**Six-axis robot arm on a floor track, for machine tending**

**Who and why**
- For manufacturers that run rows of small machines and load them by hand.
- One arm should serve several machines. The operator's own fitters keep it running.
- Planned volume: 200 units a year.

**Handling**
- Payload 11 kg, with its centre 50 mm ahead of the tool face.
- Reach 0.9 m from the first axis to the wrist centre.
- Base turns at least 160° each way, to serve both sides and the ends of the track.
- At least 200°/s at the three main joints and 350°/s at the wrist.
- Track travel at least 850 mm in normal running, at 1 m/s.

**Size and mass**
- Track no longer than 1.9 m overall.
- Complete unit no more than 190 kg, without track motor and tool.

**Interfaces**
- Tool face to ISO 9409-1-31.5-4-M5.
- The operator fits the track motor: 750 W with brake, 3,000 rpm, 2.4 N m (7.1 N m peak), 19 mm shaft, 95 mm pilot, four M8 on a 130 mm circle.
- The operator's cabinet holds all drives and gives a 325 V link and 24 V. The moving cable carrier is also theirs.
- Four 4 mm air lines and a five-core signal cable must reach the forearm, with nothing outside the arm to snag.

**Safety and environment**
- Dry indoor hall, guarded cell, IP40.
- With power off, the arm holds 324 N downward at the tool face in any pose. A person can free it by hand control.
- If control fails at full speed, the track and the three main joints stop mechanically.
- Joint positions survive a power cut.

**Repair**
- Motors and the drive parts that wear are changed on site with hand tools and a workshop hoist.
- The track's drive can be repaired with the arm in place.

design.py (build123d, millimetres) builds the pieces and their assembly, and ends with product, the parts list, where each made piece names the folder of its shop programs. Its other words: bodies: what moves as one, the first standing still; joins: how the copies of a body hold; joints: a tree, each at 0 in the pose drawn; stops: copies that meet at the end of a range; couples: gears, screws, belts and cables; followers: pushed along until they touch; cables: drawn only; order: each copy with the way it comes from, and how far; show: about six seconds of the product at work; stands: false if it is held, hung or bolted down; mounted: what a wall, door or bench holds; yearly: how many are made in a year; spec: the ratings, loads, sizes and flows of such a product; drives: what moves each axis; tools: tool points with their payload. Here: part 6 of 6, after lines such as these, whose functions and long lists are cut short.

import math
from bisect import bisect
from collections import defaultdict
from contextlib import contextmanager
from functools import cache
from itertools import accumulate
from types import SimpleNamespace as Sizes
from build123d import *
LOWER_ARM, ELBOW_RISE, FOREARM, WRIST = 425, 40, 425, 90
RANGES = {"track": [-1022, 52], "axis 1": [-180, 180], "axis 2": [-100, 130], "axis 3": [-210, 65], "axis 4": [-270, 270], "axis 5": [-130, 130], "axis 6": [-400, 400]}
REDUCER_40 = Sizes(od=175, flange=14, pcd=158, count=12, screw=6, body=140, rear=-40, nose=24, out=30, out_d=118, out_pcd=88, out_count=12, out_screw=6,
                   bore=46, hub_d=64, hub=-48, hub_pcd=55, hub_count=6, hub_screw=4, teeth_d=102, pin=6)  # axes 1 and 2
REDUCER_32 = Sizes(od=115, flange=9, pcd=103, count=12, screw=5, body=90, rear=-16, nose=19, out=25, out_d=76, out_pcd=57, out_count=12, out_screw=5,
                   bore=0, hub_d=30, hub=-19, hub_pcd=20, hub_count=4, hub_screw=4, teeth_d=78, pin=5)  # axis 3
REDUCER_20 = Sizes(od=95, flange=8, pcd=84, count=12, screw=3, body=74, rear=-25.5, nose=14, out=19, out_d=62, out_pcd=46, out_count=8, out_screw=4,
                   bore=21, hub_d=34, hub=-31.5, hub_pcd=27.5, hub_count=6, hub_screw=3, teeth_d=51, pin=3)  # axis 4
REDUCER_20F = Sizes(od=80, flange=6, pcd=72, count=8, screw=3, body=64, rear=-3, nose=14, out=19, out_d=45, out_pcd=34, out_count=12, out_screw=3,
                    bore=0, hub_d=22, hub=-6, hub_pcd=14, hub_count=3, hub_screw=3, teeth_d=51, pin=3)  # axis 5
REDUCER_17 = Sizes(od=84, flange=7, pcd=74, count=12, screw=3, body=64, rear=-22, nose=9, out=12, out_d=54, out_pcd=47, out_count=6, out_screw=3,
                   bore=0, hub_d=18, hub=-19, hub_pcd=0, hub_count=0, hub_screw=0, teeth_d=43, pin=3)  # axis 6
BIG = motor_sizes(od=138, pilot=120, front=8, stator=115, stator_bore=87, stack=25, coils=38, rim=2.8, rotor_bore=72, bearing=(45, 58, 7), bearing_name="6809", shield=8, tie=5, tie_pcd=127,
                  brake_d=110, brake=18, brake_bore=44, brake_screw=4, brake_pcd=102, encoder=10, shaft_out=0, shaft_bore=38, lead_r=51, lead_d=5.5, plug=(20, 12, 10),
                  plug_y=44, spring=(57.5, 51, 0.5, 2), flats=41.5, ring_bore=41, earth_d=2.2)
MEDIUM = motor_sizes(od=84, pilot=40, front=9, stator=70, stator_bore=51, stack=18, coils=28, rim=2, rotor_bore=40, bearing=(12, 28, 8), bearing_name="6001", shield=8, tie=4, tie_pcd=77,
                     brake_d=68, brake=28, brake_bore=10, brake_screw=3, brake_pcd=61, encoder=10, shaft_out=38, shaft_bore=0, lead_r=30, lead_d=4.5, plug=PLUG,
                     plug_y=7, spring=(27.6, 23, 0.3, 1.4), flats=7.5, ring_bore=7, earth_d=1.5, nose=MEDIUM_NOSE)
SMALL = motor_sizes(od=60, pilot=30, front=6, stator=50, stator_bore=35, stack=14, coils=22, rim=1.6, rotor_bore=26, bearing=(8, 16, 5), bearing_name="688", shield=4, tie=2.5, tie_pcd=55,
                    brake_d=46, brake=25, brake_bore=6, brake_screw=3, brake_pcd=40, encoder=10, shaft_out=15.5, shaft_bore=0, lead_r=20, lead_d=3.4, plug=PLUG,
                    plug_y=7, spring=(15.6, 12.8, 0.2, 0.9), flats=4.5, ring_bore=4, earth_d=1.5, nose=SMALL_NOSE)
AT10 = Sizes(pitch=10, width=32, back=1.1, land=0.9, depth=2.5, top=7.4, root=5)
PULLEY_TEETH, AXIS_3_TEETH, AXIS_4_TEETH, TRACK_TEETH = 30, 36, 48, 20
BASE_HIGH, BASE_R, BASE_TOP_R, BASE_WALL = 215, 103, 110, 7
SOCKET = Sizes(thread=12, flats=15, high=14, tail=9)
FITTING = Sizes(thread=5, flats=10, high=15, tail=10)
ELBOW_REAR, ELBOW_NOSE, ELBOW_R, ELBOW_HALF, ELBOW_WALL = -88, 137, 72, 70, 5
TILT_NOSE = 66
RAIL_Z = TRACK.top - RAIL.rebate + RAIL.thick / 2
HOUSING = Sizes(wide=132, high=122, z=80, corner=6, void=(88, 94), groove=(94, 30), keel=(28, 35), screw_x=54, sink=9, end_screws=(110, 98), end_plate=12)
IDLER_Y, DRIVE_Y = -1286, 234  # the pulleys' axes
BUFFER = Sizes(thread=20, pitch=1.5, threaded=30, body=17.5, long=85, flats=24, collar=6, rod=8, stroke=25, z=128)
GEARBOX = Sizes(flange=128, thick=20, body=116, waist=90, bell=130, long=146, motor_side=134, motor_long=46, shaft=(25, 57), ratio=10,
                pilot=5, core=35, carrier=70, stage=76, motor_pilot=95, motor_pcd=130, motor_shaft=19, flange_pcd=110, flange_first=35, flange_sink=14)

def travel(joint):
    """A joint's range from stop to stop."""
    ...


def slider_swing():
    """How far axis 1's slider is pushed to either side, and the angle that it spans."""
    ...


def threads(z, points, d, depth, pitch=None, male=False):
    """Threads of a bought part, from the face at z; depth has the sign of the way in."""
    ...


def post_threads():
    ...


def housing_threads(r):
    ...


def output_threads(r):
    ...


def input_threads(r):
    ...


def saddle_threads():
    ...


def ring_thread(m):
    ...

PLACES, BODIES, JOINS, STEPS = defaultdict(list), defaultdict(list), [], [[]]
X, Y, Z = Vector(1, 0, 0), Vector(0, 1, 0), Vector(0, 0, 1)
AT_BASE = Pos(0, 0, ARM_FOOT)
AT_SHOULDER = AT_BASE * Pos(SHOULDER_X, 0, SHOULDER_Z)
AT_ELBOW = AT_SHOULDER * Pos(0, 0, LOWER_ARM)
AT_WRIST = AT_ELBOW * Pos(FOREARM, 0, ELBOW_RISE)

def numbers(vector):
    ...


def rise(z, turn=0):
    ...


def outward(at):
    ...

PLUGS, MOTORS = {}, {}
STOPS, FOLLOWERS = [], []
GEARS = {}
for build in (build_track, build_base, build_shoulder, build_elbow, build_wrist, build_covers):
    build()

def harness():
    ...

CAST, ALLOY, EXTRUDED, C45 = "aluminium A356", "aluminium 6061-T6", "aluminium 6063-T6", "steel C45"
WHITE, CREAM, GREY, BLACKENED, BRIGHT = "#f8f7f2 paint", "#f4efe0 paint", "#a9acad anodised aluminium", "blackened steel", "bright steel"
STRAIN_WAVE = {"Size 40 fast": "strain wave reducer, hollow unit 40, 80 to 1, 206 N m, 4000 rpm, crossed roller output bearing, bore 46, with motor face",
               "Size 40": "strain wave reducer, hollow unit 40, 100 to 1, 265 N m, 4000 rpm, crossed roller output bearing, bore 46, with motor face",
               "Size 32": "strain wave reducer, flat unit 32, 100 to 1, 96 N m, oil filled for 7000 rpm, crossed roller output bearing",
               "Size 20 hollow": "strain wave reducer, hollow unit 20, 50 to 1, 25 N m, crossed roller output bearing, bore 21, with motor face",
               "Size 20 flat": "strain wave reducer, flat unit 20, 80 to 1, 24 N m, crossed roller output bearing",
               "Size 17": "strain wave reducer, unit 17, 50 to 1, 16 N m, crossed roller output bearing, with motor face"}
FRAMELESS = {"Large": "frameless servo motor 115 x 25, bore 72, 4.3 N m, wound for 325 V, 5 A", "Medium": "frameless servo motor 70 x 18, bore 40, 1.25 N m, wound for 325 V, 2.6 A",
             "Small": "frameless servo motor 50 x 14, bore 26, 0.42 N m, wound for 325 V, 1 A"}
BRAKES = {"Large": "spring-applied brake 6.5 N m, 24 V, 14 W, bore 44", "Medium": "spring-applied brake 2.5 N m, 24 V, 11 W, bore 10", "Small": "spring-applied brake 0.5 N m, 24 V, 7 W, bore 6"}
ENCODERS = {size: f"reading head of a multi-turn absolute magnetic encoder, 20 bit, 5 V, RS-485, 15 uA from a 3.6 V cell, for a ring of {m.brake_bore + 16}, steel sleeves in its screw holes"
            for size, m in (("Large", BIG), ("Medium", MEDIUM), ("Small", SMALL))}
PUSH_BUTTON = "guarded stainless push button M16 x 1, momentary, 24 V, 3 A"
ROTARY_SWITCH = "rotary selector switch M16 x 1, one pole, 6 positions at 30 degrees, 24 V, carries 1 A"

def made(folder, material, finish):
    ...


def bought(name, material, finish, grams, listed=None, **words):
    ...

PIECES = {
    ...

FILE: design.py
    "Size 40 fast reducer output": bought(STRAIN_WAVE["Size 40 fast"], "bearing steel", BRIGHT, 1540, output_threads(REDUCER_40)),
    "Size 40 fast reducer input": bought(STRAIN_WAVE["Size 40 fast"], "alloy steel", BRIGHT, 660, input_threads(REDUCER_40)),
    "Size 40 reducer housing": bought(STRAIN_WAVE["Size 40"], "alloy steel", BLACKENED, 5230, housing_threads(REDUCER_40)),
    "Size 40 reducer seal": bought(STRAIN_WAVE["Size 40"], "rubber NBR", "black rubber", 6),
    "Size 40 reducer output": bought(STRAIN_WAVE["Size 40"], "bearing steel", BRIGHT, 1540, output_threads(REDUCER_40)),
    "Size 40 reducer input": bought(STRAIN_WAVE["Size 40"], "alloy steel", BRIGHT, 660, input_threads(REDUCER_40)),
    "Size 32 reducer housing": bought(STRAIN_WAVE["Size 32"], "alloy steel", BLACKENED, 1250),
    "Size 32 reducer seal": bought(STRAIN_WAVE["Size 32"], "rubber NBR", "black rubber", 4),
    "Size 32 reducer output": bought(STRAIN_WAVE["Size 32"], "bearing steel", BRIGHT, 700, output_threads(REDUCER_32)),
    "Size 32 reducer input": bought(STRAIN_WAVE["Size 32"], "alloy steel", BRIGHT, 380, input_threads(REDUCER_32)),
    "Size 20 hollow reducer housing": bought(STRAIN_WAVE["Size 20 hollow"], "alloy steel", BLACKENED, 935, housing_threads(REDUCER_20)),
    "Size 20 hollow reducer seal": bought(STRAIN_WAVE["Size 20 hollow"], "rubber NBR", "black rubber", 3),
    "Size 20 hollow reducer output": bought(STRAIN_WAVE["Size 20 hollow"], "bearing steel", BRIGHT, 276, output_threads(REDUCER_20)),
    "Size 20 hollow reducer input": bought(STRAIN_WAVE["Size 20 hollow"], "alloy steel", BRIGHT, 120, input_threads(REDUCER_20)),
    "Size 20 flat reducer housing": bought(STRAIN_WAVE["Size 20 flat"], "alloy steel", BLACKENED, 330),
    "Size 20 flat reducer seal": bought(STRAIN_WAVE["Size 20 flat"], "rubber NBR", "black rubber", 2),
    "Size 20 flat reducer output": bought(STRAIN_WAVE["Size 20 flat"], "bearing steel", BRIGHT, 190, output_threads(REDUCER_20F)),
    "Size 20 flat reducer input": bought(STRAIN_WAVE["Size 20 flat"], "alloy steel", BRIGHT, 70, input_threads(REDUCER_20F)),
    "Size 17 reducer housing": bought(STRAIN_WAVE["Size 17"], "alloy steel", BLACKENED, 480, housing_threads(REDUCER_17)),
    "Size 17 reducer seal": bought(STRAIN_WAVE["Size 17"], "rubber NBR", "black rubber", 2),
    "Size 17 reducer output": bought(STRAIN_WAVE["Size 17"], "bearing steel", BRIGHT, 170, output_threads(REDUCER_17)),
    "Size 17 reducer input": bought(STRAIN_WAVE["Size 17"], "alloy steel", BRIGHT, 80),
    "Reducer plug": bought("rubber sealing plug for a bore of 6", "rubber NBR", "black rubber", 0.15),
    "Axis 3 belt": bought("timing belt round-tooth 5 mm, 9 wide, endless, 575 long", "rubber", "black rubber", 19, flexible=True),
    "Axis 3 input pulley": bought("timing pulley HTD 5M, 36 teeth, flange mounting", "aluminium", "aluminium", 66),
    "Axis 4 belt": bought("timing belt round-tooth 3 mm, 6 wide, endless, 225 long", "rubber", "black rubber", 3, flexible=True),
    "Axis 4 input pulley": bought("timing pulley HTD 3M, 48 teeth, flange mounting", "aluminium", "aluminium", 20),
    "Axis 5 belt": bought("timing belt round-tooth 3 mm, 6 wide, endless, 390 long", "rubber", "black rubber", 5, flexible=True),
    "Axis 5 input pulley": bought("timing pulley HTD 3M, 30 teeth, flange mounting", "aluminium", "aluminium", 9),
    "Medium motor pulley": bought("timing pulley HTD 5M, 30 teeth, 9 mm belt, bore 12 H7, keyway", "aluminium", "aluminium", 70),
    "Small motor pulley": bought("timing pulley HTD 3M, 30 teeth, 6 mm belt, bore 8 H7, keyway, counterbored", "aluminium", "aluminium", 16),
    "Axis 4 motor pulley": bought("timing pulley HTD 3M, 30 teeth, 6 mm belt, one flange, bore 8 H7, keyway, counterbored", "aluminium", "aluminium", 15),
    "Medium pulley spacer": bought("spacer sleeve 12 x 16 x 17", "steel", BRIGHT, 11.6),
    "Small pulley spacer": bought("spacer sleeve 8 x 10 x 6", "steel", BRIGHT, 1.3),
    "Medium end washer": bought("shaft end washer 4.3 x 20 x 3", "steel", BLACKENED, 7),
    "Small end washer": bought("shaft end washer 3.3 x 12 x 1.5", "steel", BLACKENED, 1.2),
    "Key 4x4x16": bought("parallel key DIN6885 A 4 x 4 x 16", C45, BRIGHT, 1.9),
    "Key 2x2x8": bought("parallel key DIN6885 A 2 x 2 x 8", C45, BRIGHT, 0.24),
    "Input spacer": bought("spacer sleeve 8 x 10 x 3.5", "steel", BRIGHT, 0.76),
    "Input shim": bought("shim ring DIN988 8 x 14 x 0.5", "steel", BRIGHT, 0.4),
    "Motor post": bought("male-female hexagon standoff M4 x 20 + 6, 7 across flats, steel", "steel", "zinc steel", 6, post_threads()),
    # motors
    "Large motor housing": made("large_motor_housing", ALLOY, "black anodised aluminium"),
    "Large motor shaft": made("large_motor_shaft", C45, BLACKENED),
    "Large end shield": made("large_end_shield", C45, BLACKENED),
    "Large stator": bought(FRAMELESS["Large"], "laminated silicon steel", "steel", 549),
    "Large windings": bought(FRAMELESS["Large"], "copper, potted", "copper", 370),
    "Large rotor": bought(FRAMELESS["Large"], "steel ring with neodymium magnets", "nickel", 367),
    "Large lead bush": bought("insulating sleeve, silicone, bore 5.5", "silicone", "black rubber", 0.2),
    "Large brake": bought(BRAKES["Large"], "mild steel S235", "zinc steel", 880),
    "Large brake disc": bought(BRAKES["Large"], "steel hub, disc with linings", "black linings", 70),
    "Large encoder": bought(ENCODERS["Large"], "PBT-GF30", "black plastic", 105, saddle_threads()),
    "Large encoder ring": bought(f"magnetic ring for an absolute encoder, {BIG.brake_bore + 16} across, bore {BIG.ring_bore}", "mild steel S235", "steel", 54, ring_thread(BIG)),
    "Large wave washer": bought("wave spring washer for bearing 6809, 57.5 x 51 x 0.5, 110 N", "spring steel", BRIGHT, 2.2, flexible=True),
    "Medium motor housing": made("medium_motor_housing", ALLOY, "black anodised aluminium"),
    "Medium motor shaft": made("medium_motor_shaft", C45, BLACKENED),
    "Medium end shield": made("medium_end_shield", C45, BLACKENED),
    "Medium stator": bought(FRAMELESS["Medium"], "laminated silicon steel", "steel", 161),
    "Medium windings": bought(FRAMELESS["Medium"], "copper, potted", "copper", 110),
    "Medium rotor": bought(FRAMELESS["Medium"], "steel ring with neodymium magnets", "nickel", 112),
    "Medium lead bush": bought("insulating sleeve, silicone, bore 4.5", "silicone", "black rubber", 0.2),
    "Medium brake": bought(BRAKES["Medium"], "mild steel S235", "zinc steel", 600),
    "Medium brake disc": bought(BRAKES["Medium"], "steel hub, disc with linings", "black linings", 53),
    "Medium encoder": bought(ENCODERS["Medium"], "PBT-GF30", "black plastic", 55),
    "Medium encoder ring": bought(f"magnetic ring for an absolute encoder, {MEDIUM.brake_bore + 16} across, bore {MEDIUM.ring_bore}", "mild steel S235", "steel", 19, ring_thread(MEDIUM)),
    "Medium wave washer": bought("wave spring washer for bearing 6001, 27.6 x 23 x 0.3, 40 N", "spring steel", BRIGHT, 0.43, flexible=True),
    "Small motor housing": made("small_motor_housing", ALLOY, "black anodised aluminium"),
    "Small motor shaft": made("small_motor_shaft", C45, BLACKENED),
    "Small end shield": made("small_end_shield", C45, BLACKENED),
    "Bearing retainer": made("bearing_retainer", "mild steel S235", "zinc steel"),
    "Small stator": bought(FRAMELESS["Small"], "laminated silicon steel", "steel", 69),
    "Small windings": bought(FRAMELESS["Small"], "copper, potted", "copper", 43),
    "Small rotor": bought(FRAMELESS["Small"], "steel ring with neodymium magnets", "nickel", 49),
    "Small lead bush": bought("insulating sleeve, silicone, bore 3.4", "silicone", "black rubber", 0.2),
    "Small brake": bought(BRAKES["Small"], "mild steel S235", "zinc steel", 177),
    "Small brake disc": bought(BRAKES["Small"], "steel hub, disc with linings", "black linings", 13),
    "Small encoder": bought(ENCODERS["Small"], "PBT-GF30", "black plastic", 28),
    "Small encoder ring": bought(f"magnetic ring for an absolute encoder, {SMALL.brake_bore + 16} across, bore {SMALL.ring_bore}", "mild steel S235", "steel", 14, ring_thread(SMALL)),
    "Small wave washer": bought("wave spring washer for bearing 625, 15.6 x 12.8 x 0.2, 20 N", "spring steel", BRIGHT, 0.098, flexible=True),
    # bearings
    "Bearing 688 inner ring": {"bought": "BEARING 688"},
    "Bearing 688 outer ring": {"bought": "BEARING 688"},
    "Bearing 6001 inner ring": {"bought": "BEARING 6001"},
    "Bearing 6001 outer ring": {"bought": "BEARING 6001"},
    "Bearing 6003 inner ring": {"bought": "BEARING 6003"},
    "Bearing 6003 outer ring": {"bought": "BEARING 6003"},
    "Bearing 6004 inner ring": {"bought": "BEARING 6004"},
    "Bearing 6004 outer ring": {"bought": "BEARING 6004"},
    "Bearing 6807 inner ring": bought("thin section ball bearing 6807-2RS, 35 x 47 x 7", "bearing steel", BRIGHT, 11),
    "Bearing 6807 outer ring": bought("thin section ball bearing 6807-2RS, 35 x 47 x 7", "bearing steel", BRIGHT, 18),
    "Bearing 6809 inner ring": bought("thin section ball bearing 6809-2RS, 45 x 58 x 7", "bearing steel", BRIGHT, 15),
    "Bearing 6809 outer ring": bought("thin section ball bearing 6809-2RS, 45 x 58 x 7", "bearing steel", BRIGHT, 25),
    "Bearing 6811 inner ring": bought("thin section ball bearing 6811-2RS, 55 x 72 x 9", "bearing steel", BRIGHT, 32),
    "Bearing 6811 outer ring": bought("thin section ball bearing 6811-2RS, 55 x 72 x 9", "bearing steel", BRIGHT, 51),
    "Bearing 6814 inner ring": bought("thin section ball bearing 6814-2RS, 70 x 90 x 10", "bearing steel", BRIGHT, 52),
    "Bearing 6814 outer ring": bought("thin section ball bearing 6814-2RS, 70 x 90 x 10", "bearing steel", BRIGHT, 82),
    # electrics and air
    "Measurement board": made("measurement_board", "FR4", "green"),
    "Board standoff": {"bought": "STANDOFF M3x6"},
    "Saddle standoff": {"bought": "STANDOFF M4x6"},
    "Large motor plug": bought("keyed rectangular right-angle motor plug with latch and cable grip, 6 poles, 400 V, 15 A", "PA6", "orange plastic", 6),
    "Motor plug": bought("keyed rectangular right-angle motor plug with latch and cable grip, 6 poles, 400 V, 6 A", "PA6", "orange plastic", 2),
    "Encoder plug": bought("keyed round right-angle encoder plug with latch and cable grip, 5 poles, 30 V, 1 A", "PA6", "green plastic", 1.5),
    "Power coupler": bought("rectangular inline plug and socket with a mounting tab, 6 poles, 400 V, 6 A", "PA6", "orange plastic", 6),
    "Encoder coupler": bought("round inline plug and socket with a mounting tab, 5 poles, 30 V, 1 A", "PA6", "green plastic", 4),
    "Lead band": bought("spring band clip 46 with a rubber block for two leads", "PA6", "black plastic", 2),
    "Harness grommet": bought("split rubber grommet for a hole of 32 in a wall of 4, bore 15", "rubber", "black rubber", 6),
    "Earth lug": bought("tinned copper tube lug for a stud of 4 and an earth wire of 1.5 mm2", "copper, tinned", "tin", 0.8),
    "Motor earth lug": bought("toothed tinned lug for a stud of 3 and an earth wire of 0.5 to 1.5 mm2", "copper, tinned", "tin", 0.5),
    "Cable saddle": bought("cable clamp, steel saddle with rubber insert, for a bundle of 20", "steel", "zinc steel", 19),
    "Low cable saddle": bought("low cable clamp, steel saddle with rubber insert, for a bundle of 20", "steel", "zinc steel", 12),
    "Small cable saddle": bought("cable clamp, steel saddle with rubber insert, for a bundle of 16.5", "steel", "zinc steel", 17),
    "Main socket": bought("rectangular panel connector, 400 V, 6 poles of 16 A, 24 of 10 A, and earth", "zinc", "#e6e4de paint", 130),
    "Round socket": bought("circular connector M12 A, male, 5 pins, mounting thread M12 x 1, 60 V, 4 A", "brass", "nickel", 18, threads(0, [(0, 0)], SOCKET.thread, -SOCKET.tail, 1, male=True)),
    "Air fitting": bought("push-in bulkhead fitting M5 with a barb behind, 4 mm tube, 10 bar", "brass", "black nickel", 8, threads(0, [(0, 0)], FITTING.thread, -FITTING.thread, male=True)),
    "Brake release switch": bought(PUSH_BUTTON, "stainless steel 304", "stainless steel", 40, threads(0, [(0, 0)], 16, -15, 1, male=True)),
    "Brake release button": bought(PUSH_BUTTON, "stainless steel 304", "stainless steel", 10),
    "Brake selector": bought(ROTARY_SWITCH, "stainless steel 304", "stainless steel", 30, threads(0, [(0, 0)], 16, -15, 1, male=True)),
    "Brake selector knob": bought(ROTARY_SWITCH, "PA6", "black plastic", 5),
    # screws
    "Button screw M3x6": {"bought": "ISO7380 M3x6"},
    "Button screw M3x8": {"bought": "ISO7380 M3x8"},
    "Button screw M3x10": {"bought": "ISO7380 M3x10"},
    "Button screw M3x12": {"bought": "ISO7380 M3x12"},
    "Button screw M4x10": {"bought": "ISO7380 M4x10"},
    "Button screw M4x12": {"bought": "ISO7380 M4x12"},
    "Button screw M5x8": {"bought": "ISO7380 M5x8"},
    "Button screw M5x20": {"bought": "ISO7380 M5x20"},
    "Button screw M8x16": {"bought": "ISO7380 M8x16", "finish": BLACKENED},
    "Button screw M8x25": {"bought": "ISO7380 M8x25", "finish": BLACKENED},
    "Cap screw M2.5x40": {"bought": "ISO4762 M2.5x40"},
    "Cap screw M3x4": {"bought": "ISO4762 M3x4"},
    "Cap screw M3x8": {"bought": "ISO4762 M3x8"},
    "Cap screw M3x10": {"bought": "ISO4762 M3x10"},
    "Cap screw M3x12": {"bought": "ISO4762 M3x12"},
    "Cap screw M3x14": {"bought": "ISO4762 M3x14"},
    "Cap screw M3x16": {"bought": "ISO4762 M3x16"},
    "Cap screw M3x40": {"bought": "ISO4762 M3x40"},
    "Cap screw M3x45": {"bought": "ISO4762 M3x45"},
    "Cap screw M4x8": {"bought": "ISO4762 M4x8"},
    "Cap screw M4x10": {"bought": "ISO4762 M4x10"},
    "Cap screw M4x12": {"bought": "ISO4762 M4x12"},
    "Cap screw M4x16": {"bought": "ISO4762 M4x16"},
    "Cap screw M4x20": {"bought": "ISO4762 M4x20"},
    "Cap screw M4x25": {"bought": "ISO4762 M4x25"},
    "Cap screw M4x35": {"bought": "ISO4762 M4x35"},
    "Cap screw M4x45": {"bought": "ISO4762 M4x45"},
    "Cap screw M4x55": {"bought": "ISO4762 M4x55"},
    "Cap screw M5x16": {"bought": "ISO4762 M5x16"},
    "Cap screw M5x20": {"bought": "ISO4762 M5x20"},
    "Cap screw M5x70": {"bought": "ISO4762 M5x70"},
    "Cap screw M6x16": {"bought": "ISO4762 M6x16", "finish": BLACKENED},
    "Cap screw M6x20": {"bought": "ISO4762 M6x20"},
    "Cap screw M6x25": {"bought": "ISO4762 M6x25"},
    "Cap screw M6x30": {"bought": "ISO4762 M6x30"},
    "Cap screw M6x35": {"bought": "ISO4762 M6x35"},
    "Cap screw M6x70": {"bought": "ISO4762 M6x70"},
    "Cap screw M8x16": {"bought": "ISO4762 M8x16", "finish": BLACKENED},
    "Cap screw M8x30": {"bought": "ISO4762 M8x30"},
    "Cap screw M8x40": {"bought": "ISO4762 M8x40"},
    "Cap screw M8x60": {"bought": "ISO4762 M8x60", "finish": BLACKENED},
    "Cap screw M8x70": {"bought": "ISO4762 M8x70"},
    "Cap screw M10x70": {"bought": "ISO4762 M10x70", "finish": BLACKENED},
    "Cap screw M16x40": {"bought": "ISO4762 M16x40", "finish": BLACKENED},
    "Countersunk screw M3x8": {"bought": "ISO10642 M3x8"},
    "Countersunk screw M4x10": {"bought": "ISO10642 M4x10"},
    "Countersunk screw M6x50": {"bought": "ISO10642 M6x50"},
    "Hexagon screw M12x50": {"bought": "ISO4017 M12x50"},
    "Set screw M3x5": {"bought": "ISO4026 M3x5", "finish": BLACKENED},
    "Set screw M10x16": {"bought": "ISO4026 M10x16", "finish": WHITE},
}


def hinge(name, fixed, moves, at, axis=None):
    return {"name": name, "type": "hinge", "on": fixed, "moves": moves, "at": numbers(at.position), "axis": numbers(axis or outward(at)), **({"range": travel(name)} if name in RANGES else {})}


# axis: the two links, a point on it, its direction, the reducer's ratio, and rated torque, peak torque and speed at the joint
AXES = {1: ("carriage", "swing", AT_BASE * rise(BASE_HIGH), Z, 80, 206, 519, 280), 2: ("swing", "lower arm", AT_SHOULDER, Y, 100, 265, 568, 228),
        3: ("lower arm", "elbow", AT_ELBOW, Y, 100, 96, 233, 330), 4: ("elbow", "forearm", AT_ELBOW * Pos(ELBOW_NOSE, 0, ELBOW_RISE), X, 50, 23, 56, 500),
        5: ("forearm", "tilt", AT_WRIST, Y, 80, 23, 51, 415), 6: ("tilt", "flange", AT_WRIST * Pos(TILT_NOSE, 0, 0), X, 50, 14, 34, 720)}
BELTED = {3: "Medium motor pulley-1", 4: "Axis 4 motor pulley-1", 5: "Small motor pulley-1"}
TRAVEL_PER_TURN = TRACK_TEETH * AT10.pitch
STRIKERS = {1: "Belt anchor-1", 2: "Belt carrier-1"}  # what meets each of the track's buffers

JOINTS = [{"name": "track", "type": "slide", "on": "frame", "moves": "carriage", "at": [0, 0, RAIL_Z], "axis": [0, 1, 0], "range": RANGES["track"]},
          {"name": "brake release", "type": "slide", "on": "carriage", "moves": "release button", "at": numbers(PLACES["Brake release button"][0].position), "axis": [0, 0, -1], "range": [0, 3]},
          {**hinge("brake selector", "carriage", "selector knob", PLACES["Brake selector"][0]), "range": [-150, 0]},
          *({"name": f"buffer {k}", "type": "slide", "on": "frame", "moves": f"buffer {k}", "at": numbers(at.position), "axis": numbers(-outward(at)), "range": [0, BUFFER.stroke]}
            for k, at in enumerate(PLACES["Buffer"], 1)),
          {**hinge("stop slider", "carriage", "stop slider", PLACES["Stop buffer"][0]), "range": [way * slider_swing()[0] for way in (-1, 1)]},
          hinge("drive shaft", "frame", "drive shaft", Pos(0, DRIVE_Y, HOUSING.z), X), hinge("idler", "frame", "idler", Pos(0, IDLER_Y, HOUSING.z), X),
          hinge("gearbox input", "frame", "gearbox input", PLACES["Gearbox input"][0], X), *(hinge(f"wheel {k}", "carriage", f"wheel {k}", at) for k, at in enumerate(PLACES["V wheel"], 1))]
# The track's belt is an open length whose ends meet in the middle of the clamp, and it travels with the carriage; it is drawn closed and at rest
COUPLES = [{"follows": "drive shaft", "drive": "track", "ratio": -360 / TRAVEL_PER_TURN, "between": ["Drive pulley-1", "Belt clamp-1"], "belt": "Track belt-1"},
           {"follows": "idler", "drive": "drive shaft", "between": ["Idler pulley-1", "Drive pulley-1"], "belt": "Track belt-1"},
           {"follows": "gearbox input", "drive": "drive shaft", "ratio": GEARBOX.ratio, "between": ["Gearbox input-1", "Gearbox shaft-1"], "unit": True},
           *({"follows": f"wheel {k}", "drive": "track", "between": [f"V wheel-{k}", "V rail-2" if k <= 3 else "V rail-4"], "friction": True} for k in range(1, 7))]
for axis, (fixed, moves, at, way, ratio, *_) in AXES.items():
    case, first = MOTORS[axis].case, f"input {axis}" if axis in BELTED else f"rotor {axis}"
    JOINTS += [hinge(f"axis {axis}", fixed, moves, at, way), hinge(f"rotor {axis}", case, f"rotor {axis}", MOTORS[axis].at, way)]
    COUPLES.append({"follows": first, "drive": f"axis {axis}", "ratio": -ratio if case == fixed else ratio, "between": [GEARS[axis].input, GEARS[axis].output], "unit": True})
    if axis in BELTED:
        JOINTS.append(hinge(first, case, first, at, way))
        COUPLES.append({"follows": f"rotor {axis}", "drive": first, "between": [BELTED[axis], f"Axis {axis} input pulley-1"], "belt": f"Axis {axis} belt-1"})

product = {
    "name": "Six-axis arm on a belt-driven linear track",
    "yearly": 200,
    "pieces": PIECES,
    "bodies": dict(BODIES),
    # Screws in the reducers, rails, hubs and stops are class 12.9, the wheels' 10.9. These, the set screws, the shafts' end screws, the retainers' and the belt's tension screw go in with threadlocker
    "joins": JOINS,
    "joints": JOINTS,
    "couples": COUPLES,
    "stops": [*({"joint": "track", "at": end, "between": [STRIKERS[k], f"Buffer-{k}"]} for k, end in enumerate(RANGES["track"][::-1], 1)), *STOPS],
    "followers": [*({"joint": f"buffer {k}", "between": [f"Buffer plunger-{k}", striker], "toward": -1} for k, striker in STRIKERS.items()), *FOLLOWERS],
    # The track is sold without a motor: its gearbox ends in an open flange, for a 750 W servo with a brake. The unit works inside a guarded cell.
    "drives": [{"joint": f"axis {axis}", "by": [MOTORS[axis].stator, MOTORS[axis].rotor], "rated": rated, "peak": peak, "speed": speed, "brake": True} for axis, (*_, rated, peak, speed) in AXES.items()],
    "tools": [{"on": "Tool flange-1", "at": numbers((AT_WRIST * Pos(WRIST, 0, 0)).position), "payload_kg": 11}],
    # Supply. Drives, contactors and the two-channel stop button are in the controller's cabinet; the stop takes the torque off and drops all brakes.
    #   325 V link, through one three-phase drive an axis: main socket, orange cables, motor plugs. Peak 11 A (axes 1, 2; 1.5 mm2), 6 A (axis 3), 3 A (axes 4 to 6). The controller limits axis 2 to 450 N m.
    #   24 V, 2.5 A, brakes: the cabinet's brake outputs, main socket, two cores in each orange cable. The release button feeds the one picked on the selector, through the board's diodes; a 36 V suppressor there lets them drop fast.
    #   24 V, 3 A, logic and brake release: a round socket (which takes the portable battery when the supply is dead), measurement board, fuse of 3 A. The board makes 5 V, 0.6 A for the six encoders (green cables, round plugs, RS-485).
    #   3.6 V, 0.1 mA: the board's lithium cell, on the fifth core of each green cable; on it the encoders go on counting turns while the supply is off.
    #   24 V, 0.1 A, track: the socket in the beam, two limit switches and the home switch, to the cabinet's inputs.
    #   Earth: main socket to a stud in the base, and from a second stud to the swing. Each motor's earth core is wired to a lug on its steel end shield, whose tie screws
    #   bond the link through bare seats. The cell's bonding lead goes to the stud in the beam.
    #   User signals (grey) and four air lines (blue) run from the base to the hub on the forearm. Six round sockets in the rear cover are spare.
    # Between its clamps the harness is loose single cores that take the twist; each motor's cores are drawn as one cable
    "cables": harness(),
    "order": STEPS[0],
    "show": [{"move": {"axis 1": -70, "axis 2": 45, "axis 3": 10, "axis 5": 35}, "seconds": 1.2},
             {"move": {"axis 2": 10, "axis 3": -20, "axis 5": 70, "axis 6": 180}, "seconds": 0.8},
             {"move": {"track": -900, "axis 1": 60, "axis 4": 90}, "seconds": 1.6},
             {"move": {"axis 2": 55, "axis 3": 0, "axis 4": 0, "axis 5": 35, "axis 6": -90}, "seconds": 1},
             {"move": {"track": 0, **{f"axis {axis}": 0 for axis in AXES}}, "seconds": 1.6}],
    "stands": False,
    "mounted": [f"Foot-{k}" for k in range(1, 7)],
    "spec": {"grams": 162500, "volts": 325, "ip": 40, "mates": [["Tool flange-1", "PCD 31.5"], ["Gearbox motor flange-1", "PCD 130"]],
             "loads": [{"on": "Tool flange-1", "newtons": 324, "way": [0, 0, -1]}]},
}
